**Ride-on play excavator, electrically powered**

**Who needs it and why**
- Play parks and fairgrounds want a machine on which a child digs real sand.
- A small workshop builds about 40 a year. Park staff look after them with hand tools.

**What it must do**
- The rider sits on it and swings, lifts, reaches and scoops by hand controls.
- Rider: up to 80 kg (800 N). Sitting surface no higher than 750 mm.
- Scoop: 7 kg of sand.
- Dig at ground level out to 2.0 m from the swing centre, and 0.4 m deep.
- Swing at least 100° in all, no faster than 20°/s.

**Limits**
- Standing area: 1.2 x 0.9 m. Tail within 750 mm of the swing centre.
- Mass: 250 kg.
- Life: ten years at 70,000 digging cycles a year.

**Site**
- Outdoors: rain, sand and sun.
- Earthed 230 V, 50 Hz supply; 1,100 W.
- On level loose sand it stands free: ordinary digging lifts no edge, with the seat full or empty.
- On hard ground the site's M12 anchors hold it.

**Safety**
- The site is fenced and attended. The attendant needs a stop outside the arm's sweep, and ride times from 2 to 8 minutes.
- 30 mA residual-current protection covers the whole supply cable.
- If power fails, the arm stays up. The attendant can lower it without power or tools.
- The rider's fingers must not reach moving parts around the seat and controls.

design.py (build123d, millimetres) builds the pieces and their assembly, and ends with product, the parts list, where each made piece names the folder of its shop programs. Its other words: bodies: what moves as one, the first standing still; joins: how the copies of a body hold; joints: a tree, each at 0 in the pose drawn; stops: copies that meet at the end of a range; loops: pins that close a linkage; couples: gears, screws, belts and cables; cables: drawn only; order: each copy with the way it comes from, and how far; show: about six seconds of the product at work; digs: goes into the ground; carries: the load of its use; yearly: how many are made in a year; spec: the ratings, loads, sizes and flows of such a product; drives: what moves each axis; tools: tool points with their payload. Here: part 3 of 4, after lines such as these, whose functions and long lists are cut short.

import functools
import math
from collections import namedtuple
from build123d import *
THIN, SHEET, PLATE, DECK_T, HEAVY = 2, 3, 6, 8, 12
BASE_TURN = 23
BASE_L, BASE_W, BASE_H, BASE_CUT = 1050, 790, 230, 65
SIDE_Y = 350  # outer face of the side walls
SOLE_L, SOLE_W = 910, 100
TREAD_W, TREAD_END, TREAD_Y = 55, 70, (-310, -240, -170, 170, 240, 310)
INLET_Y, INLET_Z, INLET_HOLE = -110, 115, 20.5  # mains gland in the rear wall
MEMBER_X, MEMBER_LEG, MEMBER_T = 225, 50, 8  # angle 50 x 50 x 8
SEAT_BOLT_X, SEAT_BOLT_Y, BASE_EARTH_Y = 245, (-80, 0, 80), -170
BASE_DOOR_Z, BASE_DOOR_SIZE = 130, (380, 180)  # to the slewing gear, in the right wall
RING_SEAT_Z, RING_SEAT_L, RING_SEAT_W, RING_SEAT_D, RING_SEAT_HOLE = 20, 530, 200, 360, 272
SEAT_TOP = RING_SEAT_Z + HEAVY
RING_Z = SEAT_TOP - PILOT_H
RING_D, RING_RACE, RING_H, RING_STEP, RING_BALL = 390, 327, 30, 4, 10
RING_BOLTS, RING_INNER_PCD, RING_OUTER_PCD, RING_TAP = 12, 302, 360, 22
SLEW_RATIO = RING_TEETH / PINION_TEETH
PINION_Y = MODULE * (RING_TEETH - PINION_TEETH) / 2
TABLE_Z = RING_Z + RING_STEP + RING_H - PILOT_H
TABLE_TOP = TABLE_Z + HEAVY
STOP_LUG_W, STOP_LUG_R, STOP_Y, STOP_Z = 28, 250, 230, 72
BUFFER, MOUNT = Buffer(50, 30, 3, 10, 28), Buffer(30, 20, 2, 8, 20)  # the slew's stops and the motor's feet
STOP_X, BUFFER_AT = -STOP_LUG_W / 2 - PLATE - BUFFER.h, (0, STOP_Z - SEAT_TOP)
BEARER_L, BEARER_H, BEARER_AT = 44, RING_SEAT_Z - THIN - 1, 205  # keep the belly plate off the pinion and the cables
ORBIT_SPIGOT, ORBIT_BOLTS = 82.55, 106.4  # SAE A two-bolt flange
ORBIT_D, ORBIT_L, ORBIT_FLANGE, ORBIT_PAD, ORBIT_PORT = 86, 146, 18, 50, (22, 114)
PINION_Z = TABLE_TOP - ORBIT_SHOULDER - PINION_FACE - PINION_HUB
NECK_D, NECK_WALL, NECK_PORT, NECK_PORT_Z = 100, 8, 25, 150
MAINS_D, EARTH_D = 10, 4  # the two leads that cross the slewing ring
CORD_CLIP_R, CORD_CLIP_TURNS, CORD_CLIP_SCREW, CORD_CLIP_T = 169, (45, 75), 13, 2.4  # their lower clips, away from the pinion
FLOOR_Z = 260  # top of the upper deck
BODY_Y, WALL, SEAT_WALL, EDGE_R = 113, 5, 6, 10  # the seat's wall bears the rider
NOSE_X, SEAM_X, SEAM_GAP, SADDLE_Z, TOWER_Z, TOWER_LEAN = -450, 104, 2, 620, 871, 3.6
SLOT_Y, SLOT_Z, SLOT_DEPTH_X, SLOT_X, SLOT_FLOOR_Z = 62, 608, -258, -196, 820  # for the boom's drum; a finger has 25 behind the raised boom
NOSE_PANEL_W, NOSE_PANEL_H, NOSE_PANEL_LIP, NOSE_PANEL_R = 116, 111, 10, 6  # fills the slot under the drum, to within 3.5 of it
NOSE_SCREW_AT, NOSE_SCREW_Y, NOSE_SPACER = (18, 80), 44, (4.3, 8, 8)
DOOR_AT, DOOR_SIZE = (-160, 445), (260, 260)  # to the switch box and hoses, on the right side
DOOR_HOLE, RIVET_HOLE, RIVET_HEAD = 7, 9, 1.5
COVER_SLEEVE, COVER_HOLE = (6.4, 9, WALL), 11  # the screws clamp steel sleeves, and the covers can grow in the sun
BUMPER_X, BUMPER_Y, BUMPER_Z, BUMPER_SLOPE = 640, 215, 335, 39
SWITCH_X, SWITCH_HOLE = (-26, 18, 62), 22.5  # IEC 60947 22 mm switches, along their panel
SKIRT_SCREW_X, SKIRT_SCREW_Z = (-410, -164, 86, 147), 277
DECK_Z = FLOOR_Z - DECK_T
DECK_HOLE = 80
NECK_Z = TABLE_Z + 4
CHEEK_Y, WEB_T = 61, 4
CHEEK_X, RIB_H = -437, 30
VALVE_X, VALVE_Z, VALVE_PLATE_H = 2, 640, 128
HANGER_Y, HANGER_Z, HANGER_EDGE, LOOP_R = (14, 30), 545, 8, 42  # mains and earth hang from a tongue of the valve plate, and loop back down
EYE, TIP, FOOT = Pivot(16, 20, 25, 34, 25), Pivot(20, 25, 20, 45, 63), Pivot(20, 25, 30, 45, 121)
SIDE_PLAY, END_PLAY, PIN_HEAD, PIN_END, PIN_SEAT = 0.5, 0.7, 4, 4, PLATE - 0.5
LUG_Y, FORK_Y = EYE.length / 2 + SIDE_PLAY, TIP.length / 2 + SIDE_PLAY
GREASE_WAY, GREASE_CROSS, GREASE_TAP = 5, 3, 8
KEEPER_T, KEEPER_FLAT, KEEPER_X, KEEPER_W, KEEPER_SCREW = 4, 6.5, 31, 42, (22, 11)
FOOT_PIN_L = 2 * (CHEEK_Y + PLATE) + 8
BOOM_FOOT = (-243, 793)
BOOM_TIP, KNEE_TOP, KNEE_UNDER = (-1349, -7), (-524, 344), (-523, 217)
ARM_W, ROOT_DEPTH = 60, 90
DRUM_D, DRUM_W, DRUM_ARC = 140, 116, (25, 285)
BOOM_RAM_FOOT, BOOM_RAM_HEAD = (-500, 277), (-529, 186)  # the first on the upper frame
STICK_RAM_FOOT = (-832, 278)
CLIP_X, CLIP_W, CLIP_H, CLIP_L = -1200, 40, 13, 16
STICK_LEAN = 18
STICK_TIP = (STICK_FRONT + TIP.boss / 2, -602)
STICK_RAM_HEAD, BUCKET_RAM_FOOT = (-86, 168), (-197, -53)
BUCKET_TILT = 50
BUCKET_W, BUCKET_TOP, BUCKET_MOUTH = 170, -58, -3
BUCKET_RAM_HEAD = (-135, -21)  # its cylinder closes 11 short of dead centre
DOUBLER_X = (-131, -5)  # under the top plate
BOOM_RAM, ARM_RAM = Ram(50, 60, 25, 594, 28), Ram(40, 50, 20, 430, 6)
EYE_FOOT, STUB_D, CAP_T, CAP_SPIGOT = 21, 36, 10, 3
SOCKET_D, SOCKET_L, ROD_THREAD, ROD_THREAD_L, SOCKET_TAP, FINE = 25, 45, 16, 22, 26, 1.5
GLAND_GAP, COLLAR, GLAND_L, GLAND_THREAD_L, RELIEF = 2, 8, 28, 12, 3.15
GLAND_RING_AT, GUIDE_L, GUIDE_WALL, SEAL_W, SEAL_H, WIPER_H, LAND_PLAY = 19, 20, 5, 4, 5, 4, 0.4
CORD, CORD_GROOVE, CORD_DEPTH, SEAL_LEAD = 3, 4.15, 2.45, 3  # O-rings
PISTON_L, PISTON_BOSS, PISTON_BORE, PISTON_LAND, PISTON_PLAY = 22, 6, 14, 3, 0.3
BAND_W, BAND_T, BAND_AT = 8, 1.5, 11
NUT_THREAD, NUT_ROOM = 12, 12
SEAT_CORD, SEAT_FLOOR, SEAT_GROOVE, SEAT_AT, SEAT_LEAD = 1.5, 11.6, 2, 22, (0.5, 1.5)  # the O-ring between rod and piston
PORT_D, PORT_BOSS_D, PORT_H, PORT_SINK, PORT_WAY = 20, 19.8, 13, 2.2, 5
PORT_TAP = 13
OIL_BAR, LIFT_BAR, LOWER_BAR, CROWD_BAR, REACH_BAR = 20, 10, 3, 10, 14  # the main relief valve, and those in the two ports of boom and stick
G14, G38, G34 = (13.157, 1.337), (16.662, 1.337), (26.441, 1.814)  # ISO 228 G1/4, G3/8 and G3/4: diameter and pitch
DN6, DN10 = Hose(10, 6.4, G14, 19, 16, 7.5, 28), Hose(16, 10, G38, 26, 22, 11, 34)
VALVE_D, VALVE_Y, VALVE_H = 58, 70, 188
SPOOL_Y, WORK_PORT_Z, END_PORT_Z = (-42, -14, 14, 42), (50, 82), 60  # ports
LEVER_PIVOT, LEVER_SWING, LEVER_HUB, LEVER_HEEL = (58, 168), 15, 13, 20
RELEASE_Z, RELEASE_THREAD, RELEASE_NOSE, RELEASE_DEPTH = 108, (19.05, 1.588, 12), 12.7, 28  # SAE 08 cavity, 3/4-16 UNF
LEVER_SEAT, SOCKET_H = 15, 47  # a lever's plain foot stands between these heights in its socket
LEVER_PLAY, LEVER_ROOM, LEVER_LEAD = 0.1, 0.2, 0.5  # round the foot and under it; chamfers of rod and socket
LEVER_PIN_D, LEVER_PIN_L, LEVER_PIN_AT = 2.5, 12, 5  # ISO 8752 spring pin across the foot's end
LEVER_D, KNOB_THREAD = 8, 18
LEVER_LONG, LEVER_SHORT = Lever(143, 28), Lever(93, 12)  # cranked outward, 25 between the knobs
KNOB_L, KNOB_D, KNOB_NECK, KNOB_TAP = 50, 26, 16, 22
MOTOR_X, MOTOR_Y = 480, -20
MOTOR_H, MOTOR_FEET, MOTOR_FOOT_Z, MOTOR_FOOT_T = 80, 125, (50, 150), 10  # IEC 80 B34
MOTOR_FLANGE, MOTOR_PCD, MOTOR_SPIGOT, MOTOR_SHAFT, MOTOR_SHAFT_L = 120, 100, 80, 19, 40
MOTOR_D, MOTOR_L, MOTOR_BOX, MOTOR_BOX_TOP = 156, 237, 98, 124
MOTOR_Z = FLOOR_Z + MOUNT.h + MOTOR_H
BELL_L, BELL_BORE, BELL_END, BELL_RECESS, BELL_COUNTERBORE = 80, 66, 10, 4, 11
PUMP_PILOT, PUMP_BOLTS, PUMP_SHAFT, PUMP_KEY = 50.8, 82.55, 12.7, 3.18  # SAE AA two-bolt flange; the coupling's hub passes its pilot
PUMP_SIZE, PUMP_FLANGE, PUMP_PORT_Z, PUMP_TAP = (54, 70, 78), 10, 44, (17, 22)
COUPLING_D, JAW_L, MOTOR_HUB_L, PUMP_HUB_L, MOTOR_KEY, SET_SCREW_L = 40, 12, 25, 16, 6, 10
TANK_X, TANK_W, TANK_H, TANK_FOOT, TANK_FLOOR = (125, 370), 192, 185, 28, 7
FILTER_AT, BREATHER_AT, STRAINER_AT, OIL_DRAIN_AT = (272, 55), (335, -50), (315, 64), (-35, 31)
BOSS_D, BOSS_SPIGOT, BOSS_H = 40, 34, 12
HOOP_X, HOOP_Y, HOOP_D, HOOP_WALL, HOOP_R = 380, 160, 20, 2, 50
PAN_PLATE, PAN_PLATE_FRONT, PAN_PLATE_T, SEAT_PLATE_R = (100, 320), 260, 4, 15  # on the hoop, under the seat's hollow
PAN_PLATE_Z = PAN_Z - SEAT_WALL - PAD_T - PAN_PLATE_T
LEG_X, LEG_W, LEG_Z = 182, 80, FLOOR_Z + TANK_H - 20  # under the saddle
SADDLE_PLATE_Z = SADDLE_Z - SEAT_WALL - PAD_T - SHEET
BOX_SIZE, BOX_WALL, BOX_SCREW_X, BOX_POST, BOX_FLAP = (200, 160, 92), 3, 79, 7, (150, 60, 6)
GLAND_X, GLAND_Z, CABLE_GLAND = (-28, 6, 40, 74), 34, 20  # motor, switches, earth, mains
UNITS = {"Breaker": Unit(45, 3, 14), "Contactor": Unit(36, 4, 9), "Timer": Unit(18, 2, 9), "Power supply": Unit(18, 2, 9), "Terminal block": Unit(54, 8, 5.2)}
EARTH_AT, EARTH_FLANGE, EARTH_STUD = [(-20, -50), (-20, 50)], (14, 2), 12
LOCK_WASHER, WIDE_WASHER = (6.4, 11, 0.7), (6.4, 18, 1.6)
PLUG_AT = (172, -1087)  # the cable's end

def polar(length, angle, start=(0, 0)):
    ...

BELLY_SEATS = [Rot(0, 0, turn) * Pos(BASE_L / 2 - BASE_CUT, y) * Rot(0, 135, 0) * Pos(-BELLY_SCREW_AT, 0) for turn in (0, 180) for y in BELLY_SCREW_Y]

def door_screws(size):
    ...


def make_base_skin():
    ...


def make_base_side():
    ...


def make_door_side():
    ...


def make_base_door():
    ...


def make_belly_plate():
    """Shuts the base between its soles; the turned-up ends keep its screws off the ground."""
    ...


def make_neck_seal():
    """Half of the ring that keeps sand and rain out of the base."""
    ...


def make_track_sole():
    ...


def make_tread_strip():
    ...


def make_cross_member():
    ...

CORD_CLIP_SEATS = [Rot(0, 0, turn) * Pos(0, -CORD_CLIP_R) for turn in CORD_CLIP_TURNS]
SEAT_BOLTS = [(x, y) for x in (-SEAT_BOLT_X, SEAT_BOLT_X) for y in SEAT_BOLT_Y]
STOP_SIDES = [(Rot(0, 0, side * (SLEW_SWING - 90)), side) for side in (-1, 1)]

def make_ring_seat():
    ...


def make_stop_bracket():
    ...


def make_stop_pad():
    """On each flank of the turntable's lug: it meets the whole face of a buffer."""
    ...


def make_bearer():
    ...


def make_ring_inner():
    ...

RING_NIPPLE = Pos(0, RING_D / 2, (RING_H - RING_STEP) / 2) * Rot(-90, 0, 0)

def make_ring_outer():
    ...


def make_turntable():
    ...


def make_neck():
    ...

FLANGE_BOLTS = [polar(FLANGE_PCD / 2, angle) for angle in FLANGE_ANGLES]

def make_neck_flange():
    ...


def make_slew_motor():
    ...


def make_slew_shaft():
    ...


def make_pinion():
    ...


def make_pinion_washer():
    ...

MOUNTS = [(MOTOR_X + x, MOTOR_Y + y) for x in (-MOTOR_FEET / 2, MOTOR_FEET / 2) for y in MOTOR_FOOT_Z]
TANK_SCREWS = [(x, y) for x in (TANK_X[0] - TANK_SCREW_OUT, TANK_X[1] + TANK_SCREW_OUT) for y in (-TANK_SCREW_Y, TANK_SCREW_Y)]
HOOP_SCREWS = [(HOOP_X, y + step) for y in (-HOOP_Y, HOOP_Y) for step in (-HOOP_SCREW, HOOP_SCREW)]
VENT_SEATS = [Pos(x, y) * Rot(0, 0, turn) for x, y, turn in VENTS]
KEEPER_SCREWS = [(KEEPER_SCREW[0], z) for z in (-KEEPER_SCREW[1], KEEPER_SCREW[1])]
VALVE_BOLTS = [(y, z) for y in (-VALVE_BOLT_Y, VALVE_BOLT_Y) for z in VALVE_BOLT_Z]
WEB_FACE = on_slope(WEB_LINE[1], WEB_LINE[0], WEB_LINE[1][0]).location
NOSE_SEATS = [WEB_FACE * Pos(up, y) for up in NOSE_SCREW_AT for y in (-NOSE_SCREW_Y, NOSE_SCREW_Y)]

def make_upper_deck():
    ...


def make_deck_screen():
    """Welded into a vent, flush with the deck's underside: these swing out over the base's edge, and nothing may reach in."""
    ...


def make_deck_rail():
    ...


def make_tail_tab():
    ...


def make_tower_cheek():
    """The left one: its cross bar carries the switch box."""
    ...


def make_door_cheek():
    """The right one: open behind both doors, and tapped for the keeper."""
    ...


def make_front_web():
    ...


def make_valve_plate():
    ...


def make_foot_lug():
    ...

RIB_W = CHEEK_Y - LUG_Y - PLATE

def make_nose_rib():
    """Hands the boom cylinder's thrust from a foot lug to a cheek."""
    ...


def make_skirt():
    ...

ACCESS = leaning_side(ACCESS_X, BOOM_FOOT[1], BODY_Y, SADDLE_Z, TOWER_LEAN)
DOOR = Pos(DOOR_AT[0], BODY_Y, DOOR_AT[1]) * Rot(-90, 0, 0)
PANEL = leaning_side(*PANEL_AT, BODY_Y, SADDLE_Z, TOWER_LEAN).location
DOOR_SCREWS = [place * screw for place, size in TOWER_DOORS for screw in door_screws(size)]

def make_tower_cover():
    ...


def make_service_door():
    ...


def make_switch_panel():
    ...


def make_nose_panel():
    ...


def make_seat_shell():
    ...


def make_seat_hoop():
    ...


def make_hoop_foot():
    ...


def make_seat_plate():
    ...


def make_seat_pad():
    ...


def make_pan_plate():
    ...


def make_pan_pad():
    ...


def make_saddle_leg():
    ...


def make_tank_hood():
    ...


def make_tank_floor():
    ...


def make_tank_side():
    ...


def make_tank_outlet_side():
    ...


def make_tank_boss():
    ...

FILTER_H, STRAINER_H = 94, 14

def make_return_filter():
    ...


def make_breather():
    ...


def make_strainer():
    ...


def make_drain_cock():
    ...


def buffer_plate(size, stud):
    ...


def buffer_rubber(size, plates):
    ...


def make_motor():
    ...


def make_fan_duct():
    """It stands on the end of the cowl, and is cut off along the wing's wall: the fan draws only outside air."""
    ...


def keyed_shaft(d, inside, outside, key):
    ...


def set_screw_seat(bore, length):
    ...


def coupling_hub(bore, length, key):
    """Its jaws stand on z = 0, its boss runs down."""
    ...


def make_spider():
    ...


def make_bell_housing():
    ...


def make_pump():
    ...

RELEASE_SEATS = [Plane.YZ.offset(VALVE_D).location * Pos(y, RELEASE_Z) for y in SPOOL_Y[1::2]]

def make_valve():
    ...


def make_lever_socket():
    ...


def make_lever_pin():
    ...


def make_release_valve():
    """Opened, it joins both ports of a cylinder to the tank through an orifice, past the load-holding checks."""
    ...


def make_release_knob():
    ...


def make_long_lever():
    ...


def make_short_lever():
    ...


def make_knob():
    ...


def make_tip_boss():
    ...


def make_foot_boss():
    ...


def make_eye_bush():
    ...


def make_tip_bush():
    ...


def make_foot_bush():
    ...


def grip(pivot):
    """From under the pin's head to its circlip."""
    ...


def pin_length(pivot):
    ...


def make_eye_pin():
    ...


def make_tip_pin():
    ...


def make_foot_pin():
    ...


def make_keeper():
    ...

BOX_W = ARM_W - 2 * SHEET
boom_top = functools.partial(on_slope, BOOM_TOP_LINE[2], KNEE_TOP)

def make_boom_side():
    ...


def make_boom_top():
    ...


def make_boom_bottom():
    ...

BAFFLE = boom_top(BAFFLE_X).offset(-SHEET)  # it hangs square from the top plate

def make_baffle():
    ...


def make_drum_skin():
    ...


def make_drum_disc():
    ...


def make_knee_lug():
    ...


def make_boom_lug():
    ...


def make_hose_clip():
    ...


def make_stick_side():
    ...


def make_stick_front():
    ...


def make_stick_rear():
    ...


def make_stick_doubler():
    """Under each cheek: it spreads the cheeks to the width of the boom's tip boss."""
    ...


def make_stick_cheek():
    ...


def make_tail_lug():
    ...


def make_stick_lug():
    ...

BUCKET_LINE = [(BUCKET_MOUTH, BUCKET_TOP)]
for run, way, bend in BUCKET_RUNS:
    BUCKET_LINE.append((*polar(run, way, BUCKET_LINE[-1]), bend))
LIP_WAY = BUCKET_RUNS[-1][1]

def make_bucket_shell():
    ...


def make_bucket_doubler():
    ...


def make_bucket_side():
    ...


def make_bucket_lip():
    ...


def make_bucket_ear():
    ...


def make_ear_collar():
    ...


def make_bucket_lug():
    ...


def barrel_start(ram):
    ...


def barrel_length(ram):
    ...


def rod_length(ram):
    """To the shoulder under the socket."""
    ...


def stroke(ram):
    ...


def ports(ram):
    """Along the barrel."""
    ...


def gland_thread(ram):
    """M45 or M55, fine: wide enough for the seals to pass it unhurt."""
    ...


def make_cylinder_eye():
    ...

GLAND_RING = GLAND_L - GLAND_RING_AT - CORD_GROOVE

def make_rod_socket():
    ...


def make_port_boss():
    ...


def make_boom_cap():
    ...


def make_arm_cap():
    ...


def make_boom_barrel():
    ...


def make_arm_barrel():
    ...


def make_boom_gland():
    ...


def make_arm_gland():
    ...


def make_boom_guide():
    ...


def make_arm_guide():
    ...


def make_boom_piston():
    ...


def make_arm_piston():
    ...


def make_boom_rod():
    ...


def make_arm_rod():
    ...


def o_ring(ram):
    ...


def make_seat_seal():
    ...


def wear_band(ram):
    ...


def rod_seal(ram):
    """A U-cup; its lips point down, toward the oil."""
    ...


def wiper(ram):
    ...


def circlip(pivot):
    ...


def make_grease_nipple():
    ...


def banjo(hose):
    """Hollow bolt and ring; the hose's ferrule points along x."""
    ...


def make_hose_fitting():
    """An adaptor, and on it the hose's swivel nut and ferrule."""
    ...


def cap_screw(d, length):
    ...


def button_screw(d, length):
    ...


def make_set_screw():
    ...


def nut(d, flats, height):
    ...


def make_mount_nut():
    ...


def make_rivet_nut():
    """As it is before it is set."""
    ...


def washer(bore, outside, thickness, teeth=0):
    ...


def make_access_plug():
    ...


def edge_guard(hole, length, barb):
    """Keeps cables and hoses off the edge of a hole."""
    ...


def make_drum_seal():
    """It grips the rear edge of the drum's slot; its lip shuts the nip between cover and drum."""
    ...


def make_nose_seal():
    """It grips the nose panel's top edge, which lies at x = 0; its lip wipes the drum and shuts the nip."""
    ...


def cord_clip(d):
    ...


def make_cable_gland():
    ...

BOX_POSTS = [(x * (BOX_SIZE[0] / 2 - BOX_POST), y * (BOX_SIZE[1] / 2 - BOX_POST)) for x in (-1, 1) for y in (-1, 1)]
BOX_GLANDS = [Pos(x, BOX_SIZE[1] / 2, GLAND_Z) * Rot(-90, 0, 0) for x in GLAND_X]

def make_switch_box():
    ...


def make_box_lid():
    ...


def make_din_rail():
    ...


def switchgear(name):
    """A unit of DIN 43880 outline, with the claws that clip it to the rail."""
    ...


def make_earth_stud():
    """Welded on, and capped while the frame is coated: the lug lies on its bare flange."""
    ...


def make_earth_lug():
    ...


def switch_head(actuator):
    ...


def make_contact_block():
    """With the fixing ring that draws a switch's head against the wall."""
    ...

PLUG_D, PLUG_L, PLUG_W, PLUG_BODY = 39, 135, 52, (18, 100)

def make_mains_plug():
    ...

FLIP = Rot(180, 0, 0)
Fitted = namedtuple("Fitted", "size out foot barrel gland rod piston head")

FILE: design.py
def upright(y):
    return Pos(0, y, 0) * Rot(90, 0, 0)


def pair(frame, inner, t):
    return [frame * upright(-inner), frame * upright(inner + t)]


def across(x, y, z):
    """Stands a flat piece across the machine, its top toward the rear."""
    return Pos(x, y, z) * Plane.YZ.location


def xz(point):
    return Pos(point[0], 0, point[1])


def ram_frames(ram, foot, head):
    """Foot pin, barrel, gland, the rod's inner end, piston and head pin; the ports lie toward x."""
    span = head.position - foot.position
    start = Pos(foot.position) * Rot(0, math.degrees(math.atan2(span.X, span.Z)), 0)
    out, tube = span.length - ram.closed, start * Pos(0, 0, barrel_start(ram))
    tip = tube * Pos(0, 0, CAP_SPIGOT + out)
    return Fitted(ram, out, start, tube, tube * Pos(0, 0, barrel_length(ram) - GLAND_L), tip, tip * Pos(0, 0, NUT_ROOM), start * Pos(0, 0, span.length))


def swing(pivot, ram):
    """The angles, about y, at which a joint stands with its cylinder drawn in and run out."""
    a, b = ram.foot.position - pivot.position, ram.head.position - pivot.position
    opening = lambda length: math.degrees(math.acos((a.length ** 2 + b.length ** 2 - length ** 2) / (2 * a.length * b.length)))
    return [round(math.copysign(1, a.cross(b).Y) * (opening(ram.size.closed + out) - a.get_angle(b)), 2) for out in (0.02, stroke(ram.size) - 0.02)]


BASE = Rot(0, 0, BASE_TURN)
DECK = Pos(0, 0, FLOOR_Z)
BOOM = xz(BOOM_FOOT)
STICK = BOOM * xz(BOOM_TIP) * Rot(0, -STICK_LEAN, 0)
BUCKET = STICK * xz(STICK_TIP) * Rot(0, STICK_LEAN + BUCKET_TILT, 0)
RAMS = [ram_frames(BOOM_RAM, xz(BOOM_RAM_FOOT), BOOM * xz(BOOM_RAM_HEAD)),
        ram_frames(ARM_RAM, BOOM * xz(STICK_RAM_FOOT), STICK * xz(STICK_RAM_HEAD)),
        ram_frames(ARM_RAM, STICK * xz(BUCKET_RAM_FOOT), BUCKET * xz(BUCKET_RAM_HEAD))]
LIFTER, MOVERS, PIVOTS = RAMS[0], RAMS[1:], (BOOM, STICK, BUCKET)
EYES = [ram.foot * Rot(0, 180, 0) for ram in RAMS] + [ram.head for ram in RAMS]
PORTS = [ram.barrel * Pos(ram.size.tube / 2 - PORT_SINK, 0, z) * Rot(0, 90, 0) for ram in RAMS for z in ports(ram.size)]
PINS = {pivot: [place * Pos(0, -pivot.length / 2 - SIDE_PLAY - PLATE, 0) * Rot(-90, 0, 0) for place in places]
        for pivot, places in ((EYE, EYES), (TIP, (STICK, BUCKET)), (FOOT, (BOOM,)))}
RING_OUTER = Pos(0, 0, RING_Z + RING_STEP)
NIPPLES = [*[place * Pos(0, 0, FOOT_PIN_L if pivot is FOOT else pin_length(pivot)) for pivot in PINS for place in PINS[pivot]], RING_OUTER * RING_NIPPLE]
KEEPER = BOOM * upright(CHEEK_Y + PLATE + KEEPER_T)
LIP = BUCKET * xz(BUCKET_LINE[-1]) * Rot(0, -LIP_WAY, 0)
STOPS = [BASE * turn * across(STOP_X, side * STOP_Y, STOP_Z) for turn, side in STOP_SIDES]
BEARERS = [BASE * place * Pos(0, 0, RING_SEAT_Z) * upright(PLATE / 2)
           for place in (*[Pos(x, 0) * Rot(0, 0, 90) for x in (-BEARER_AT, BEARER_AT)], *[turn * Pos(STOP_X - HEAVY / 2, side * BEARER_AT) for turn, side in STOP_SIDES])]
BASE_SIDES, CHEEKS = pair(BASE, SIDE_Y - SHEET, SHEET), pair(Pos(), CHEEK_Y, PLATE)
BASE_DOOR = BASE * Pos(0, SIDE_Y, BASE_DOOR_Z) * Rot(-90, 0, 0)
RIVET_NUTS = [*DOOR_SCREWS, *[BASE_DOOR * place for place in door_screws(BASE_DOOR_SIZE)], *[BASE * place for place in BELLY_SEATS]]
ORBIT = Pos(0, PINION_Y, TABLE_TOP)
PINION = Pos(0, PINION_Y, PINION_Z) * Rot(0, 0, 90 + SLEW_RATIO * BASE_TURN)
MOTOR = Pos(MOTOR_X, MOTOR_Y, MOTOR_Z) * Rot(90, 0, 0)
PUMP = MOTOR * Pos(0, 0, BELL_L)
COUPLING, PUMP_TURN = MOTOR * Pos(0, 0, MOTOR_SHAFT_L), Rot(0, 0, 90) * FLIP
PUMP_SHAFT_L = BELL_L - MOTOR_SHAFT_L - JAW_L
HUBS = [(COUPLING, MOTOR_SHAFT, MOTOR_HUB_L), (COUPLING * Pos(0, 0, JAW_L) * PUMP_TURN, PUMP_SHAFT, PUMP_HUB_L)]
SET_SCREWS = [place * set_screw_seat(bore, length) for place, bore, length in HUBS]
VALVE = Pos(VALVE_X, 0, VALVE_Z)
RELEASES = [VALVE * place for place in RELEASE_SEATS]
LEVERS = [VALVE * Pos(LEVER_PIVOT[0], y, LEVER_PIVOT[1]) for y in SPOOL_Y]
LEVER_SIZES = (LEVER_LONG, LEVER_SHORT, LEVER_SHORT, LEVER_LONG)
LEVER_FEET = [place * Pos(0, 0, LEVER_SEAT) * Rot(0, 0, 180 * (y < 0)) for place, y in zip(LEVERS, SPOOL_Y)]
TANK_BOSSES = [DECK * Pos(*FILTER_AT, TANK_H), DECK * Pos(*BREATHER_AT, TANK_H), DECK * upright(-TANK_W / 2 - THIN) * Pos(*STRAINER_AT), DECK * across(TANK_X[1], *OIL_DRAIN_AT)]
FILTER, BREATHER, STRAINER, OIL_DRAIN = (place * Pos(0, 0, BOSS_H) for place in TANK_BOSSES)
BOX = Pos(DOOR_AT[0], -CHEEK_Y, DOOR_AT[1]) * Rot(-90, 0, 0)
RAIL = BOX * Pos(0, 0, BOX_WALL)
WIDTHS = [unit.width for unit in UNITS.values()]
GEAR = {name: RAIL * Pos(sum(WIDTHS[:k]) + WIDTHS[k] / 2 - sum(WIDTHS) / 2, 0, 0) for k, name in enumerate(UNITS)}
INLET = BASE * across(BASE_L / 2, INLET_Y, INLET_Z)
GLANDS = [*[BOX * place for place in BOX_GLANDS], INLET]
EARTH_STUDS = [DECK * Pos(*EARTH_AT[0]) * Rot(0, 0, 180), DECK * Pos(*EARTH_AT[1]), BASE * Pos(SEAT_BOLT_X, BASE_EARTH_Y, SEAT_TOP) * Rot(0, 0, 180) * FLIP]
EARTHS = [place * Pos(0, 0, EARTH_FLANGE[1]) for place in EARTH_STUDS]
CORD_CLIPS, EARTH_CLIPS = ([BASE * seat * Pos(0, 0, RING_SEAT_Z) * FLIP, across(VALVE_X, y, HANGER_Z) * Rot(0, 0, turn)]
                           for seat, y, turn in zip(CORD_CLIP_SEATS, HANGER_Y, (180, 0)))  # each lead's lower and upper one
NOSE_SEAL = WEB_FACE * Pos(NOSE_PANEL_H, 0, NOSE_SPACER[2] + THIN / 2)
PAN, SADDLE = Pos(HOOP_X, 0, PAN_PLATE_Z), Pos(LEG_X, 0, SADDLE_PLATE_Z)
BLOCKS = [PANEL * Pos(x, 0, RIVET_HEAD) for x in SWITCH_X]
SWITCHES = [place * Pos(0, 0, THIN) for place in BLOCKS]
PLUG = Pos(*PLUG_AT, PLUG_D / 2) * Rot(0, 0, -20) * Rot(-90, 0, 0)
SKIRT_SCREWS = [Location((x, side * (BODY_Y + SHEET), SKIRT_SCREW_Z), (-side * 90, 0, 0)) for side in (-1, 1) for x in SKIRT_SCREW_X]
FITTINGS = [VALVE * Pos(0, y, z) * Rot(0, -90, 0) for y in SPOOL_Y for z in WORK_PORT_Z]
RAM_BANJOS = [place * Pos(0, 0, PORT_H) for place in PORTS]
LOADED_PORTS = (0, 3)  # the arm's weight bears on the boom cylinder's cap side and the stick cylinder's rod side
SLEW_BANJOS = [ORBIT * Pos(side * ORBIT_PORT[0], ORBIT_PAD, ORBIT_PORT[1]) * Rot(-90, 0, 90 - side * 90) for side in (-1, 1)]
VALVE_BANJOS = [VALVE * Pos(VALVE_D / 2, side * VALVE_Y, END_PORT_Z) * Rot(-side * 90, 0, side * 45) for side in (-1, 1)]
PUMP_BANJOS = [PUMP * Pos(0, side * PUMP_SIZE[1] / 2, PUMP_PORT_Z) * Rot(-side * 90, 0, 180) for side in (-1, 1)]
TANK_BANJOS = [STRAINER * Pos(0, 0, STRAINER_H), FILTER * Pos(0, 0, FILTER_H) * Rot(0, 0, 180)]
SUCTION_BANJOS = [PUMP_BANJOS[0], TANK_BANJOS[0]]
BANJOS = [*[place for k, place in enumerate(RAM_BANJOS) if k not in LOADED_PORTS], *SLEW_BANJOS, *VALVE_BANJOS, PUMP_BANJOS[1], TANK_BANJOS[1]]


def copies(places, piece):
    return [place * piece for place in places]


def bush_seats(frame, pivot):
    return [frame * upright(pivot.bush - pivot.length / 2), frame * upright(pivot.length / 2)]


def bolt_circle(pcd, count, z, first=0):
    return [Pos(*polar(pcd / 2, first + 360 * k / count), z) for k in range(count)]


def along(rams, frame, z=0):
    return [getattr(ram, frame) * Pos(0, 0, z) for ram in rams]


if __name__ == "__main__":
    m8x16, m10x25 = cap_screw(8, 16), cap_screw(10, 25)
    assembly = Compound(children=[
        BASE * make_base_skin(),  # Base skin-1
        BASE_SIDES[0] * make_base_side(),  # Base side-1
        BASE_SIDES[1] * make_door_side(),  # Door side-1
        BASE_DOOR * Pos(0, 0, RIVET_HEAD) * make_base_door(),  # Base door-1
        BASE * make_belly_plate(),  # Belly plate-1
        *copies([BASE * Pos(0, 0, BASE_H) * Rot(0, 0, turn) for turn in (0, 180)], make_neck_seal()),  # Neck seal
        *copies([BASE * Rot(0, 0, turn) * Pos(0, (BASE_W - SOLE_W) / 2, 0) for turn in (180, 0)], make_track_sole()),  # Track sole
        *copies([BASE * Pos(0, y, 0) for y in TREAD_Y], make_tread_strip()),  # Tread strip
        *copies([BASE * Rot(0, 0, turn) * Pos(0, -MEMBER_X - MEMBER_LEG, SEAT_TOP) for turn in (-90, 90)], make_cross_member()),  # Cross member
        BASE * Pos(0, 0, RING_SEAT_Z) * make_ring_seat(),  # Ring seat-1
        *copies([BASE * Pos(*place, RING_SEAT_Z) * FLIP for place in SEAT_BOLTS], cap_screw(8, 20)),  # Ring seat screw
        *copies(CORD_CLIPS, cord_clip(MAINS_D)),  # Cord clip
        *copies(EARTH_CLIPS, cord_clip(EARTH_D)),  # Earth clip
        *copies([place * Pos(CORD_CLIP_SCREW, 0, CORD_CLIP_T) for place in CORD_CLIPS + EARTH_CLIPS], cap_screw(4, 8)),  # Clip screw
        *copies([place * Pos(0, -BUFFER_AT[1], -HEAVY) for place in STOPS], make_stop_bracket()),  # Stop bracket
        *copies(BEARERS, make_bearer()),  # Bearer
        *copies(STOPS, buffer_plate(BUFFER, BUFFER.stud)),  # Buffer plate
        *copies([place * Pos(0, 0, BUFFER.plate) for place in STOPS], buffer_rubber(BUFFER, 1)),  # Buffer rubber
        BASE * Pos(0, 0, RING_Z) * make_ring_inner(),  # Slewing ring inner-1
        *copies([BASE * place * FLIP for place in bolt_circle(RING_INNER_PCD, RING_BOLTS, RING_SEAT_Z)], m10x25),  # Inner race screw
        RING_OUTER * make_ring_outer(),  # Slewing ring outer-1
        Pos(0, 0, TABLE_Z) * make_turntable(),  # Turntable-1
        *copies(pair(Pos(STOP_Y, 0, STOP_Z), STOP_LUG_W / 2, PLATE), make_stop_pad()),  # Stop pad
        *copies(bolt_circle(RING_OUTER_PCD, RING_BOLTS, TABLE_TOP, 180 / RING_BOLTS), m10x25),  # Outer race screw
        Pos(0, 0, NECK_Z) * make_neck(),  # Neck-1
        Pos(0, 0, DECK_Z - HEAVY) * make_neck_flange(),  # Neck flange-1
        Pos(0, 0, NECK_Z) * FLIP * edge_guard(NECK_D - 2 * NECK_WALL, 12, 0.04),  # Neck guard-1
        ORBIT * make_slew_motor(),  # Slew motor-1
        *copies([ORBIT * place for place in bolt_circle(ORBIT_BOLTS, 2, ORBIT_FLANGE)], cap_screw(12, 30)),  # Slew motor screw
        PINION * Pos(0, 0, TABLE_TOP - PINION_Z) * make_slew_shaft(),  # Slew motor shaft-1
        PINION * make_pinion(),  # Pinion-1
        PINION * FLIP * make_pinion_washer(),  # Pinion washer-1
        PINION * FLIP * Pos(0, 0, SHEET) * m8x16,  # Pinion screw-1

        Pos(0, 0, DECK_Z) * make_upper_deck(),  # Upper deck-1
        *copies([Pos(0, 0, DECK_Z) * place for place in VENT_SEATS], make_deck_screen()),  # Deck screen
        *copies([DECK * Pos(*place) for place in FLANGE_BOLTS], cap_screw(10, 20)),  # Neck screw
        DECK * edge_guard(DECK_HOLE, DECK_T, 0.5),  # Deck guard-1
        *copies(pair(DECK, BODY_Y - WALL - PLATE, PLATE), make_deck_rail()),  # Deck rail
        across(BUMPER_X - WALL - PLATE, 0, FLOOR_Z) * make_tail_tab(),  # Tail tab-1
        CHEEKS[0] * make_tower_cheek(),  # Tower cheek-1
        CHEEKS[1] * make_door_cheek(),  # Door cheek-1
        Pos() * make_front_web(),  # Front web-1
        VALVE * across(-PLATE, 0, 0) * make_valve_plate(),  # Valve plate-1
        *copies(pair(Pos(), LUG_Y, PLATE), make_foot_lug()),  # Foot lug
        *copies([across(CHEEK_X + 2, side * (CHEEK_Y - RIB_W / 2), FLOOR_Z) for side in (-1, 1)], make_nose_rib()),  # Nose rib
        Pos() * make_tower_cover(),  # Tower cover-1
        Pos(SLOT_X, 0, TOWER_Z) * make_drum_seal(),  # Drum seal-1
        Pos() * make_nose_panel(),  # Nose panel-1
        NOSE_SEAL * make_nose_seal(),  # Nose seal-1
        *copies(NOSE_SEATS, washer(*NOSE_SPACER)),  # Nose spacer
        *copies([place * Pos(0, 0, NOSE_SPACER[2] + THIN) for place in NOSE_SEATS], button_screw(4, 16)),  # Nose screw
        Pos() * make_seat_shell(),  # Seat shell-1
        *copies(pair(Pos(), BODY_Y, SHEET), make_skirt()),  # Skirt
        *copies([*SKIRT_SCREWS, across(BUMPER_X + WIDE_WASHER[2], 0, SKIRT_SCREW_Z)], button_screw(6, 16)),  # Cover screw
        *copies([*[place * Pos(0, 0, -SHEET - WALL) for place in SKIRT_SCREWS], across(BUMPER_X - WALL, 0, SKIRT_SCREW_Z)], washer(*COVER_SLEEVE)),  # Cover sleeve
        across(BUMPER_X, 0, SKIRT_SCREW_Z) * washer(*WIDE_WASHER),  # Cover washer-1
        ACCESS.location * make_access_plug(),  # Access plug-1
        *copies(RIVET_NUTS, make_rivet_nut()),  # Rivet nut
        DOOR * Pos(0, 0, RIVET_HEAD) * make_service_door(),  # Service door-1
        PANEL * Pos(0, 0, RIVET_HEAD) * make_switch_panel(),  # Switch panel-1
        *copies([place * Pos(0, 0, RIVET_HEAD + THIN) for place in RIVET_NUTS], button_screw(6, 20)),  # Door screw
        DECK * Pos(HOOP_X, 0, PLATE) * make_seat_hoop(),  # Seat hoop-1
        *copies([DECK * Pos(HOOP_X, y, 0) for y in (-HOOP_Y, HOOP_Y)], make_hoop_foot()),  # Hoop foot
        *copies([DECK * Pos(*place, PLATE) for place in HOOP_SCREWS], cap_screw(8, 14)),  # Hoop screw
        *copies(pair(Pos(LEG_X, 0, LEG_Z), TANK_W / 2 + THIN, SHEET), make_saddle_leg()),  # Saddle leg
        SADDLE * make_seat_plate(),  # Seat plate-1
        SADDLE * Pos(0, 0, SHEET) * make_seat_pad(),  # Seat pad-1
        PAN * make_pan_plate(),  # Pan plate-1
        PAN * Pos(0, 0, PAN_PLATE_T) * make_pan_pad(),  # Pan pad-1

        DECK * make_tank_hood(),  # Tank hood-1
        DECK * Pos(sum(TANK_X) / 2, 0, TANK_FLOOR) * make_tank_floor(),  # Tank floor-1
        DECK * upright(-TANK_W / 2) * make_tank_outlet_side(),  # Tank outlet side-1
        DECK * upright(TANK_W / 2 + THIN) * make_tank_side(),  # Tank side-1
        *copies(TANK_BOSSES, make_tank_boss()),  # Tank boss
        *copies([DECK * Pos(*place, THIN) for place in TANK_SCREWS], cap_screw(8, 10)),  # Tank screw
        FILTER * make_return_filter(),  # Return filter-1
        BREATHER * make_breather(),  # Breather-1
        STRAINER * make_strainer(),  # Strainer-1
        OIL_DRAIN * make_drain_cock(),  # Drain cock-1
        *copies([DECK * Pos(*place) for place in MOUNTS], buffer_plate(MOUNT, DECK_T)),  # Mount foot
        *copies([DECK * Pos(*place, MOUNT.h) * FLIP for place in MOUNTS], buffer_plate(MOUNT, MOUNT.stud)),  # Mount plate
        *copies([DECK * Pos(*place, MOUNT.plate) for place in MOUNTS], buffer_rubber(MOUNT, 2)),  # Mount rubber
        *copies([DECK * Pos(*place, MOUNT.h + MOTOR_FOOT_T) for place in MOUNTS], make_mount_nut()),  # Mount nut
        MOTOR * make_motor(),  # Motor-1
        MOTOR * Pos(0, 0, -MOTOR_L) * FLIP * make_fan_duct(),  # Fan duct-1
        MOTOR * keyed_shaft(MOTOR_SHAFT, 199.9, MOTOR_SHAFT_L, MOTOR_KEY),  # Motor shaft-1
        HUBS[0][0] * coupling_hub(MOTOR_SHAFT, MOTOR_HUB_L, MOTOR_KEY),  # Motor hub-1
        COUPLING * make_spider(),  # Coupling spider-1
        HUBS[1][0] * coupling_hub(PUMP_SHAFT, PUMP_HUB_L, PUMP_KEY),  # Pump hub-1
        *copies(SET_SCREWS, make_set_screw()),  # Hub screw
        MOTOR * make_bell_housing(),  # Bell housing-1
        *copies([MOTOR * place for place in bolt_circle(MOTOR_PCD, 4, BELL_END, 45)], cap_screw(6, 20)),  # Bell screw
        PUMP * make_pump(),  # Pump-1
        PUMP * PUMP_TURN * keyed_shaft(PUMP_SHAFT, 59.9, PUMP_SHAFT_L, PUMP_KEY),  # Pump shaft-1
        *copies([PUMP * place for place in bolt_circle(PUMP_BOLTS, 2, PUMP_FLANGE)], cap_screw(8, 25)),  # Pump screw
        VALVE * make_valve(),  # Valve-1
        *copies([VALVE * Pos(-PLATE, *place) * Rot(0, -90, 0) for place in VALVE_BOLTS], m8x16),  # Valve screw
        *copies(RELEASES, make_release_valve()),  # Release valve
        *copies(RELEASES, make_release_knob()),  # Release knob
        *copies(LEVERS, make_lever_socket()),  # Lever socket
        *copies(LEVER_FEET[::3], make_long_lever()),  # Long lever
        *copies(LEVER_FEET[1:3], make_short_lever()),  # Short lever
        *copies([place * across(LEVER_PIN_L / 2, 0, LEVER_SEAT + LEVER_PIN_AT) * Rot(0, 0, 90) for place in LEVERS], make_lever_pin()),  # Lever pin
        *copies([place * Pos(0, size.crank, size.height - KNOB_THREAD) for place, size in zip(LEVER_FEET, LEVER_SIZES)], make_knob()),  # Knob
        *copies(FITTINGS, make_hose_fitting()),  # Hose fitting
        *copies(BANJOS, banjo(DN6)),  # Banjo
        *copies(SUCTION_BANJOS, banjo(DN10)),  # Suction banjo
        *copies([RAM_BANJOS[k] for k in LOADED_PORTS], banjo(DN6)),  # Burst valve

        BOX * make_switch_box(),  # Switch box-1
        RAIL * make_din_rail(),  # DIN rail-1
        *copies([RAIL * Pos(x, 0, 1) for x in (-BOX_SCREW_X, BOX_SCREW_X)], cap_screw(5, 10)),  # Box screw
        GEAR["Breaker"] * switchgear("Breaker"),  # Breaker-1
        GEAR["Contactor"] * switchgear("Contactor"),  # Contactor-1
        GEAR["Power supply"] * switchgear("Power supply"),  # Power supply-1
        GEAR["Timer"] * switchgear("Timer"),  # Timer-1
        GEAR["Terminal block"] * switchgear("Terminal block"),  # Terminal block-1
        BOX * Pos(0, 0, BOX_SIZE[2]) * make_box_lid(),  # Box lid-1
        *copies([BOX * Pos(*place, BOX_SIZE[2] + BOX_WALL) for place in BOX_POSTS], cap_screw(4, 12)),  # Lid screw
        *copies(GLANDS, make_cable_gland()),  # Cable gland
        *copies([place * Pos(0, 0, -SHEET) * FLIP for place in GLANDS], nut(CABLE_GLAND, 24, 3)),  # Gland nut
        *copies(EARTH_STUDS, make_earth_stud()),  # Earth stud
        *copies(EARTHS, make_earth_lug()),  # Earth lug
        *copies([place * Pos(0, 0, 1) for place in EARTHS], washer(*LOCK_WASHER, teeth=10)),  # Lock washer
        *copies([place * Pos(0, 0, 1 + LOCK_WASHER[2]) for place in EARTHS], nut(6, 10, 5.2)),  # Earth nut
        SWITCHES[0] * switch_head("mushroom"),  # Emergency stop-1
        SWITCHES[1] * switch_head("button"),  # Start button-1
        SWITCHES[2] * switch_head("key"),  # Key switch-1
        *copies(BLOCKS, make_contact_block()),  # Contact block
        PLUG * make_mains_plug(),  # Mains plug-1

        *copies(pair(BOOM, BOX_W / 2, SHEET), make_boom_side()),  # Boom side
        BOOM * make_boom_top(),  # Boom top-1
        BOOM * make_boom_bottom(),  # Boom bottom-1
        BOOM * BAFFLE.location * Rot(0, 90, 0) * make_baffle(),  # Baffle-1
        BOOM * upright(0) * make_drum_skin(),  # Drum skin-1
        *copies(pair(BOOM, DRUM_W / 2 - PLATE, PLATE), make_drum_disc()),  # Drum disc
        BOOM * upright(FOOT.length / 2) * make_foot_boss(),  # Foot boss-1
        *copies(bush_seats(BOOM, FOOT), make_foot_bush()),  # Foot bush

        *copies(pair(BOOM, LUG_Y, PLATE), make_knee_lug()),  # Knee lug
        *copies(pair(BOOM, LUG_Y, PLATE), make_boom_lug()),  # Boom lug
        BOOM * boom_top(CLIP_X).location * Rot(0, 0, 90) * make_hose_clip(),  # Hose clip-1
        *copies([place * upright(TIP.length / 2) for place in (STICK, BUCKET)], make_tip_boss()),  # Tip boss
        *copies(bush_seats(STICK, TIP) + bush_seats(BUCKET, TIP), make_tip_bush()),  # Tip bush
        *copies(pair(STICK, BOX_W / 2, SHEET), make_stick_side()),  # Stick side
        STICK * make_stick_front(),  # Stick front-1
        STICK * make_stick_rear(),  # Stick rear-1
        *copies(pair(STICK, ARM_W / 2, THIN), make_stick_doubler()),  # Stick doubler
        *copies(pair(STICK, FORK_Y, PLATE), make_stick_cheek()),  # Stick cheek
        *copies(pair(STICK, LUG_Y, PLATE), make_tail_lug()),  # Tail lug
        *copies(pair(STICK, LUG_Y, PLATE), make_stick_lug()),  # Stick lug
        BUCKET * make_bucket_shell(),  # Bucket shell-1
        BUCKET * Pos(sum(DOUBLER_X) / 2, 0, BUCKET_TOP - SHEET - PLATE) * make_bucket_doubler(),  # Bucket doubler-1
        *copies(pair(BUCKET, BUCKET_W / 2 - SHEET, SHEET), make_bucket_side()),  # Bucket side
        LIP * make_bucket_lip(),  # Bucket lip-1
        *copies(pair(BUCKET, FORK_Y, SHEET), make_bucket_ear()),  # Bucket ear
        *copies(pair(BUCKET, FORK_Y + SHEET, PLATE - SHEET), make_ear_collar()),  # Ear collar
        *copies(pair(BUCKET, LUG_Y, PLATE), make_bucket_lug()),  # Bucket lug
        PINS[FOOT][0] * make_foot_pin(),  # Foot pin-1
        KEEPER * make_keeper(),  # Keeper-1
        *copies([KEEPER * Pos(*place) * FLIP for place in KEEPER_SCREWS], cap_screw(6, 10)),  # Keeper screw
        *copies(PINS[TIP], make_tip_pin()),  # Tip pin
        *copies([place * Pos(0, 0, grip(TIP)) for place in PINS[TIP]], circlip(TIP)),  # Tip circlip
        *copies(PINS[EYE], make_eye_pin()),  # Eye pin
        *copies([place * Pos(0, 0, grip(EYE)) for place in PINS[EYE]], circlip(EYE)),  # Eye circlip
        *copies(NIPPLES, make_grease_nipple()),  # Grease nipple

        *copies([place * upright(EYE.length / 2) for place in EYES], make_cylinder_eye()),  # Cylinder eye
        *copies([place * upright(EYE.length / 2) for place in EYES], make_eye_bush()),  # Eye bush
        *copies(PORTS, make_port_boss()),  # Port boss
        *copies(along(RAMS, "head", -EYE_FOOT - SOCKET_L), make_rod_socket()),  # Rod socket
        *copies([place * FLIP for place in along(RAMS, "piston")], nut(NUT_THREAD, 18, 10.8)),  # Piston nut
        *copies(along(RAMS, "rod", SEAT_AT + SEAT_GROOVE / 2), make_seat_seal()),  # Seat seal
        *copies(along([LIFTER], "foot", EYE_FOOT), make_boom_cap()),  # Boom cap
        *copies(along([LIFTER], "barrel"), make_boom_barrel()),  # Boom barrel
        *copies(along([LIFTER], "gland"), make_boom_gland()),  # Boom gland
        *copies(along([LIFTER], "gland"), make_boom_guide()),  # Boom guide
        *copies(along([LIFTER], "rod"), make_boom_rod()),  # Boom rod
        *copies(along([LIFTER], "piston"), make_boom_piston()),  # Boom piston
        *copies(along([LIFTER], "gland", GLAND_RING + CORD_GROOVE / 2), o_ring(BOOM_RAM)),  # Boom gland seal
        *copies(along([LIFTER], "piston", PISTON_LAND + CORD_GROOVE / 2), o_ring(BOOM_RAM)),  # Boom piston seal
        *copies(along([LIFTER], "piston", BAND_AT + 0.1), wear_band(BOOM_RAM)),  # Boom wear band
        *copies(along([LIFTER], "gland", GUIDE_L + 0.05), rod_seal(BOOM_RAM)),  # Boom rod seal
        *copies(along([LIFTER], "gland", GLAND_L + COLLAR - WIPER_H), wiper(BOOM_RAM)),  # Boom wiper
        *copies(along(MOVERS, "foot", EYE_FOOT), make_arm_cap()),  # Arm cap
        *copies(along(MOVERS, "barrel"), make_arm_barrel()),  # Arm barrel
        *copies(along(MOVERS, "gland"), make_arm_gland()),  # Arm gland
        *copies(along(MOVERS, "gland"), make_arm_guide()),  # Arm guide
        *copies(along(MOVERS, "rod"), make_arm_rod()),  # Arm rod
        *copies(along(MOVERS, "piston"), make_arm_piston()),  # Arm piston
        *copies(along(MOVERS, "gland", GLAND_RING + CORD_GROOVE / 2), o_ring(ARM_RAM)),  # Arm gland seal
        *copies(along(MOVERS, "piston", PISTON_LAND + CORD_GROOVE / 2), o_ring(ARM_RAM)),  # Arm piston seal
        *copies(along(MOVERS, "piston", BAND_AT + 0.1), wear_band(ARM_RAM)),  # Arm wear band
        *copies(along(MOVERS, "gland", GUIDE_L + 0.05), rod_seal(ARM_RAM)),  # Arm rod seal
        *copies(along(MOVERS, "gland", GLAND_L + COLLAR - WIPER_H), wiper(ARM_RAM)),  # Arm wiper
    ])


# The product

WHITE, GREY, BLACK, ZINC = "#e9ecec paint", "#45474b paint", "black paint", "zinc steel"
S235, S355, FREE_CUTTING = "mild steel S235", "structural steel S355", "free-cutting steel 11SMnPb30"


def made(names, material, finish, **more):
    return {name: {"folder": name.lower().replace(" ", "_"), "material": material, "finish": finish, **more} for name in names.split(", ")}


def standard(names, size, **more):
    return {name: {"bought": size, **(more or {"finish": ZINC})} for name in names.split(", ")}


def bought(label, material, finish, grams, *threads, **more):
    return {"bought": label, "material": material, "finish": finish, "grams": grams, **({"threads": list(threads)} if threads else {}), **more}


def thread(d, pitch, start, end, male=False, place=Pos()):
    return {"male": male, "d": d, "pitch": pitch, "from": point(place, 0, 0, start), "to": point(place, 0, 0, end)}


def point(frame, x=0, y=0, z=0):
    return [round(v, 3) for v in (frame * Pos(x, y, z)).position]


def axis(frame, sign=1):
    return [round(sign * v, 6) for v in Plane(frame).z_dir]


def names(piece, *numbers):
    return [f"{piece}-{k}" for k in numbers]


def every(piece, count):
    return names(piece, *range(1, count + 1))


def ram_part(k, piece):
    """The copy in cylinder k: 1 lifts the boom, 2 works the stick, 3 the bucket."""
    return f"Boom {piece}-1" if k == 1 else f"Arm {piece}-{k - 1}"


def ram_banjos(k):
    return [f"Burst valve-{k}", f"Banjo-{k}"] if k < 3 else names("Banjo", 3, 4)


def ram_pieces(kind, ram):
    length, screw, end = barrel_length(ram), gland_thread(ram), rod_length(ram)
    return {
        **made(f"{kind} cap", S355, WHITE),
        **made(f"{kind} barrel", S355, WHITE, threads=[thread(screw, FINE, length - GLAND_THREAD_L, length)]),
        **made(f"{kind} guide", "phosphor bronze", "bronze"),
        **made(f"{kind} gland", FREE_CUTTING, WHITE, threads=[thread(screw, FINE, GLAND_L - GLAND_THREAD_L, GLAND_L - RELIEF, True)]),
        **made(f"{kind} rod", "steel C45", "chrome", threads=[thread(ROD_THREAD, FINE, end + RELIEF, end + ROD_THREAD_L, True), thread(NUT_THREAD, 1.75, 0, NUT_ROOM, True)]),
        **made(f"{kind} piston", FREE_CUTTING, "steel"),
        **standard(f"{kind} gland seal, {kind} piston seal", f"ORING {ram.bore - 5}x{CORD}", material="rubber NBR"),
        f"{kind} wear band": bought(f"split piston wear band {ram.bore} x {BAND_W} x {BAND_T}", "acetal (POM)", "white plastic", 2, flexible=True),
        f"{kind} rod seal": bought(f"hydraulic rod seal, U-cup {ram.rod} x {ram.rod + 2 * SEAL_W} x {SEAL_H}, NBR", "rubber NBR", "black rubber", 2),
        f"{kind} wiper": bought(f"rod wiper {ram.rod} x {ram.rod + 2 * SEAL_W} x {WIPER_H}, NBR, press-in", "rubber NBR", "black rubber", 2)}


def lever_piece(name, size):
    """Bent soft, then hardened and tempered. Its foot is left bare, and goes in with grease."""
    knob_end = thread(LEVER_D, 1.25, size.height - KNOB_THREAD, size.height, True, Pos(0, size.crank))
    return made(name, "alloy steel 42CrMo4", BLACK, threads=[knob_end])


def hub_thread(bore, length):
    return thread(5, 0.8, (COUPLING_D - bore) / 2 - SET_SCREW_L, -SET_SCREW_L, place=set_screw_seat(bore, length))


def port_thread(place, size=G14):
    return thread(*size, 0, -PORT_TAP, place=place)


RING_NAME = "four-point ball slewing ring 390 x 265 x 34, sealed, inner teeth module 3, 90 teeth"
ORBIT_NAME = "orbital hydraulic motor 200 cm3, SAE A two-bolt flange, shaft 25, with cross-port relief block, ports G1/4"
MOTOR_NAME = "single-phase motor 230 V 0.75 kW 1400 rpm 5 A, IEC 80 B34, with run capacitor and fan"
PUMP_NAME = "hydraulic gear pump 4 cm3, group 1, SAE AA two-bolt flange, shaft 12.7, inlet G3/8, outlet G1/4"
VALVE_NAME = (f"four-spool open-centre hand valve G1/4, spring-centred, with lever holders bored {LEVER_D + LEVER_PLAY:g} and cross-drilled, relief valve {OIL_BAR} bar, throttles, "
              f"pilot-operated checks 5:1 for boom and stick, and behind them port reliefs (boom {LIFT_BAR} and {LOWER_BAR} bar, stick {CROWD_BAR} and {REACH_BAR} bar) and two SAE 08 cavities")
RELEASE_NAME = "manual release valve, cartridge SAE 08, both cylinder ports to tank through a 1.5 mm orifice, red quarter-turn knob with detent"
COUPLING_NAME = "jaw coupling 40 mm, bores 19 and 12.7, with keyways"
MOUNT_NAME, BUFFER_NAME = "rubber mount 30 x 20, studs M8 x 20 and M8 x 8", "rubber buffer 50 x 30, one stud M10"
BOX_NAME = "ABS switch box 200 x 160 x 95, IP54, with lid"
G14_STUB, G34_STUB = thread(*G14, 0, -10, True), thread(*G34, 0, -BOSS_H, True)
SWITCH_THREAD = thread(22, FINE, 0, -14, True)
PIECES = {
    **made("Base skin, Base side, Door side, Base door, Belly plate, Bearer, Track sole, Cross member, Neck, Neck flange, Bucket shell, Bucket side", S235, GREY),
    **made("Ring seat, Stop bracket, Stop pad, Turntable, Bucket doubler, Bucket lip", S355, GREY),
    **made("Bucket ear, Ear collar, Bucket lug", S235, WHITE),
    **made("Tread strip, Seat pad, Pan pad, Neck seal", "rubber EPDM", "#3c3d40 rubber"),
    **made("Upper deck, Deck screen, Deck rail, Tail tab, Tower cheek, Door cheek, Front web, Valve plate, Foot lug, Nose rib, Service door, Switch panel, Nose panel", S235, WHITE),
    **made("Skirt, Seat hoop, Hoop foot, Seat plate, Saddle leg", S235, BLACK),
    **made("Pan plate", S355, BLACK),
    **made("Tank hood, Tank floor, Tank side, Tank outlet side, Tank boss", S235, BLACK),
    **made("Tower cover, Seat shell", "HDPE", "#e9ecec plastic"),
    **made("Boom side, Boom top, Boom bottom, Baffle, Drum skin, Drum disc, Foot boss, Knee lug, Boom lug, Hose clip, Tip boss", S235, WHITE),
    **made("Stick side, Stick front, Stick rear, Stick doubler, Stick cheek, Tail lug, Stick lug", S235, WHITE),
    **made("Cylinder eye, Port boss", S355, WHITE),
    **made("Rod socket", S355, WHITE, threads=[thread(ROD_THREAD, FINE, 0, SOCKET_TAP)]),
    **made("Foot bush, Tip bush, Eye bush", "phosphor bronze", "bronze"),
    **made("Foot pin, Tip pin, Eye pin", "steel C45", ZINC),
    **made("Pinion", "steel C45", "blackened steel"),
    **made("Pinion washer, Keeper", S235, ZINC),
    **made("Bell housing", "aluminium 6061-T6", "aluminium"),
    **lever_piece("Long lever", LEVER_LONG),
    **lever_piece("Short lever", LEVER_SHORT),
    **made("Knob", "acetal (POM)", "black plastic", threads=[thread(LEVER_D, 1.25, 0, KNOB_TAP)]),
    **ram_pieces("Boom", BOOM_RAM),
    **ram_pieces("Arm", ARM_RAM),
    **standard("Seat seal", f"ORING 11x{SEAT_CORD}", material="rubber NBR"),
    **standard("Slew motor screw", "ISO4762 M12x30"),
    **standard("Inner race screw, Outer race screw", "ISO4762 M10x25"),
    **standard("Neck screw", "ISO4762 M10x20"),
    **standard("Ring seat screw", "ISO4762 M8x20"),
    **standard("Pinion screw, Valve screw", "ISO4762 M8x16"),
    **standard("Hoop screw", "ISO4762 M8x14"),
    **standard("Tank screw", "ISO4762 M8x10"),
    **standard("Pump screw", "ISO4762 M8x25"),
    **standard("Bell screw", "ISO4762 M6x20"),
    **standard("Hub screw", f"ISO4026 M5x{SET_SCREW_L}"),
    **standard("Keeper screw", "ISO4762 M6x10"),
    **standard("Box screw", "ISO4762 M5x10"),
    **standard("Lid screw", "ISO4762 M4x12"),
    **standard("Clip screw", "ISO4762 M4x8"),
    **standard("Cover screw", "ISO7380 M6x16"),
    **standard("Door screw", "ISO7380 M6x20"),
    **standard("Nose screw", "ISO7380 M4x16", finish=WHITE),
    **standard("Earth nut", "ISO4032 M6"),
    **standard("Mount nut", "ISO7040 M8"),
    **standard("Piston nut", "ISO4032 M12"),
    "Eye circlip": bought("shaft circlip DIN 471 16 x 1", "spring steel", "blackened steel", 0.8, flexible=True),
    "Tip circlip": bought("shaft circlip DIN 471 20 x 1.2", "spring steel", "blackened steel", 1.3, flexible=True),
    "Grease nipple": bought("lubricating nipple with cone head, thread M6", "steel", ZINC, 3, thread(6, 1, 0, -5.5, True)),
    "Slewing ring inner": bought(RING_NAME, "alloy steel 42CrMo4", "steel", 5600, *[thread(10, 1.5, 0, RING_TAP, place=place) for place in bolt_circle(RING_INNER_PCD, RING_BOLTS, 0)]),
    "Slewing ring outer": bought(RING_NAME, "alloy steel 42CrMo4", "steel", 8400, *[thread(10, 1.5, 0, -RING_TAP, place=place) for place in bolt_circle(RING_OUTER_PCD, RING_BOLTS, RING_H, 180 / RING_BOLTS)],
                                 thread(6, 1, 0, -GREASE_TAP, place=RING_NIPPLE)),
    "Slew motor": bought(ORBIT_NAME, "cast iron", BLACK, 6300, *[port_thread(ORBIT.inverse() * place) for place in SLEW_BANJOS]),
    "Slew motor shaft": bought(ORBIT_NAME, "steel", "steel", 700, thread(8, 1.25, 0.5, 20.5, place=Pos(0, 0, PINION_Z - TABLE_TOP))),
    "Buffer plate": bought(BUFFER_NAME, "steel", ZINC, 62, thread(BUFFER.thread, 1.5, 0, -BUFFER.stud, True)),
    "Buffer rubber": bought(BUFFER_NAME, "rubber NR", "black rubber", 60),
    "Mount foot": bought(MOUNT_NAME, "steel", ZINC, 14, thread(8, 1.25, 0, -DECK_T, True)),
    "Mount plate": bought(MOUNT_NAME, "steel", ZINC, 18, thread(MOUNT.thread, 1.25, 0, -MOUNT.stud, True)),
    "Mount rubber": bought(MOUNT_NAME, "rubber NR", "black rubber", 13),
    "Motor": bought(MOTOR_NAME, "aluminium", "#3d5a80 paint", 8900, *[thread(6, 1, 0, -14, place=place) for place in bolt_circle(MOTOR_PCD, 4, 0, 45)]),
    "Motor shaft": bought(MOTOR_NAME, "steel", "steel", 550),
    "Motor hub": bought(COUPLING_NAME, "aluminium", "aluminium", 70, hub_thread(MOTOR_SHAFT, MOTOR_HUB_L)),
    "Pump hub": bought(COUPLING_NAME, "aluminium", "aluminium", 55, hub_thread(PUMP_SHAFT, PUMP_HUB_L)),
    "Coupling spider": bought(COUPLING_NAME, "TPU", "#d9822b plastic", 10),
    "Pump": bought(PUMP_NAME, "aluminium", "aluminium", 1100, *[port_thread(PUMP.inverse() * place, size) for place, size in zip(PUMP_BANJOS, (G38, G14))]),
    "Pump shaft": bought(PUMP_NAME, "steel", "steel", 80),
    "Valve": bought(VALVE_NAME, "cast iron", BLACK, 5000, *[port_thread(VALVE.inverse() * place) for place in FITTINGS + VALVE_BANJOS],
                    *[thread(8, 1.25, 0, 14, place=across(0, *place)) for place in VALVE_BOLTS],
                    *[thread(*RELEASE_THREAD[:2], 0, -RELEASE_THREAD[2] - 2, place=place) for place in RELEASE_SEATS]),
    "Release valve": bought(RELEASE_NAME, "steel", ZINC, 55, thread(*RELEASE_THREAD[:2], 0, -RELEASE_THREAD[2], True)),
    "Release knob": bought(RELEASE_NAME, "aluminium", "red paint", 26),
    "Lever socket": bought(VALVE_NAME, "steel", "blackened steel", 65),
    "Lever pin": bought(f"slotted spring pin ISO 8752 {LEVER_PIN_D} x {LEVER_PIN_L}, heavy duty, 4.38 kN", "spring steel", ZINC, 0.27, flexible=True),
    "Return filter": bought("tank-top return filter 25 micron, G3/4 to G1/4", "aluminium", "aluminium", 420, G34_STUB, port_thread(Pos(0, 0, FILTER_H))),
    "Breather": bought("filler breather with dipstick, G3/4", "PA6", "black plastic", 60, G34_STUB),
    "Strainer": bought("suction strainer 125 micron, G3/4 to G3/8", "steel", ZINC, 130, G34_STUB, port_thread(Pos(0, 0, STRAINER_H), G38)),
    "Drain cock": bought("oil drain cock G3/4 with hose tail", "brass", "brass", 130, G34_STUB),
    "Fan duct": bought("air duct sleeve 156, EPDM, with worm-drive clip, cut to length", "rubber EPDM", "black rubber", 120),
    "Drum seal": bought("push-on edge clip with sealing lip for 5 mm walls, EPDM on a steel core, 102 long", "rubber EPDM", "black rubber", 12),
    "Nose seal": bought(f"push-on edge clip with wiping lip for {THIN} mm sheet, EPDM on a steel core, {NOSE_PANEL_W} long", "rubber EPDM", "black rubber", 6),
    "Hose fitting": bought("adaptor G1/4 with crimped swivel hose fitting, DN6", "steel", ZINC, 65, G14_STUB),
    "Banjo": bought("crimped banjo hose fitting G1/4, DN6, with hollow bolt and seals", "steel", ZINC, 50, G14_STUB),
    "Suction banjo": bought("crimped banjo hose fitting G3/8, DN10, with hollow bolt and seals", "steel", ZINC, 115, thread(*G38, 0, -10, True)),
    "Burst valve": bought("hose-burst valve G1/4 in a banjo bolt, with crimped banjo fitting DN6", "steel", ZINC, 55, G14_STUB),
    "Access plug": bought("snap-in hole plug 68 mm", "LDPE", "#e9ecec plastic", 9, flexible=True),
    "Rivet nut": bought("blind rivet nut M6, flat head, for walls of 3 to 5.5", "steel", ZINC, 4.7, thread(6, 1, -10, -16.5)),
    "Deck guard": bought("snap-in edge guard for a hole of 80", "LDPE", "black plastic", 4.5, flexible=True),
    "Neck guard": bought("ribbed edge guard for a tube's bore of 84", "LDPE", "black plastic", 6.5, flexible=True),
    "Cord clip": bought(f"nylon cable clip for {MAINS_D} mm, screw M4", "PA6", "black plastic", 0.9, flexible=True),
    "Earth clip": bought(f"nylon cable clip for {EARTH_D} mm, screw M4", "PA6", "black plastic", 0.6, flexible=True),
    "Switch box": bought(BOX_NAME, "ABS", "light grey plastic", 310, *[thread(4, 0.7, 0, -14, place=Pos(*place, BOX_SIZE[2])) for place in BOX_POSTS]),
    "Box lid": bought("lid with gasket and hinged clear flap for ABS switch box 200 x 160", "ABS", "light grey plastic", 105),
    "DIN rail": bought("top-hat rail EN 60715 35 x 7.5, 180 long", "steel", ZINC, 58),
    "Breaker": bought("motor-protective circuit breaker 230 V, overload 4 to 6.3 A and short-circuit trip, 45 wide", "PA6", "white plastic", 260),
    "Contactor": bought("modular contactor 230 V 20 A, two poles and holding contact, coil 24 V, 36 wide", "PA6", "white plastic", 200),
    "Power supply": bought("DIN rail power supply 230 V to 24 V DC 15 W", "PC", "dark grey plastic", 80),
    "Timer": bought("ride timer relay 24 V, 1 to 10 minutes", "PA6", "white plastic", 65),
    "Terminal block": bought("DIN rail terminal block 2.5 mm2, eight ways with earth, and end clamps, 54 wide", "PA6", "light grey plastic", 70),
    "Cable gland": bought("cable gland M20 x 1.5 with strain relief, for 6 to 11 mm", "PA6", "black plastic", 12, thread(CABLE_GLAND, FINE, 0, -8, True)),
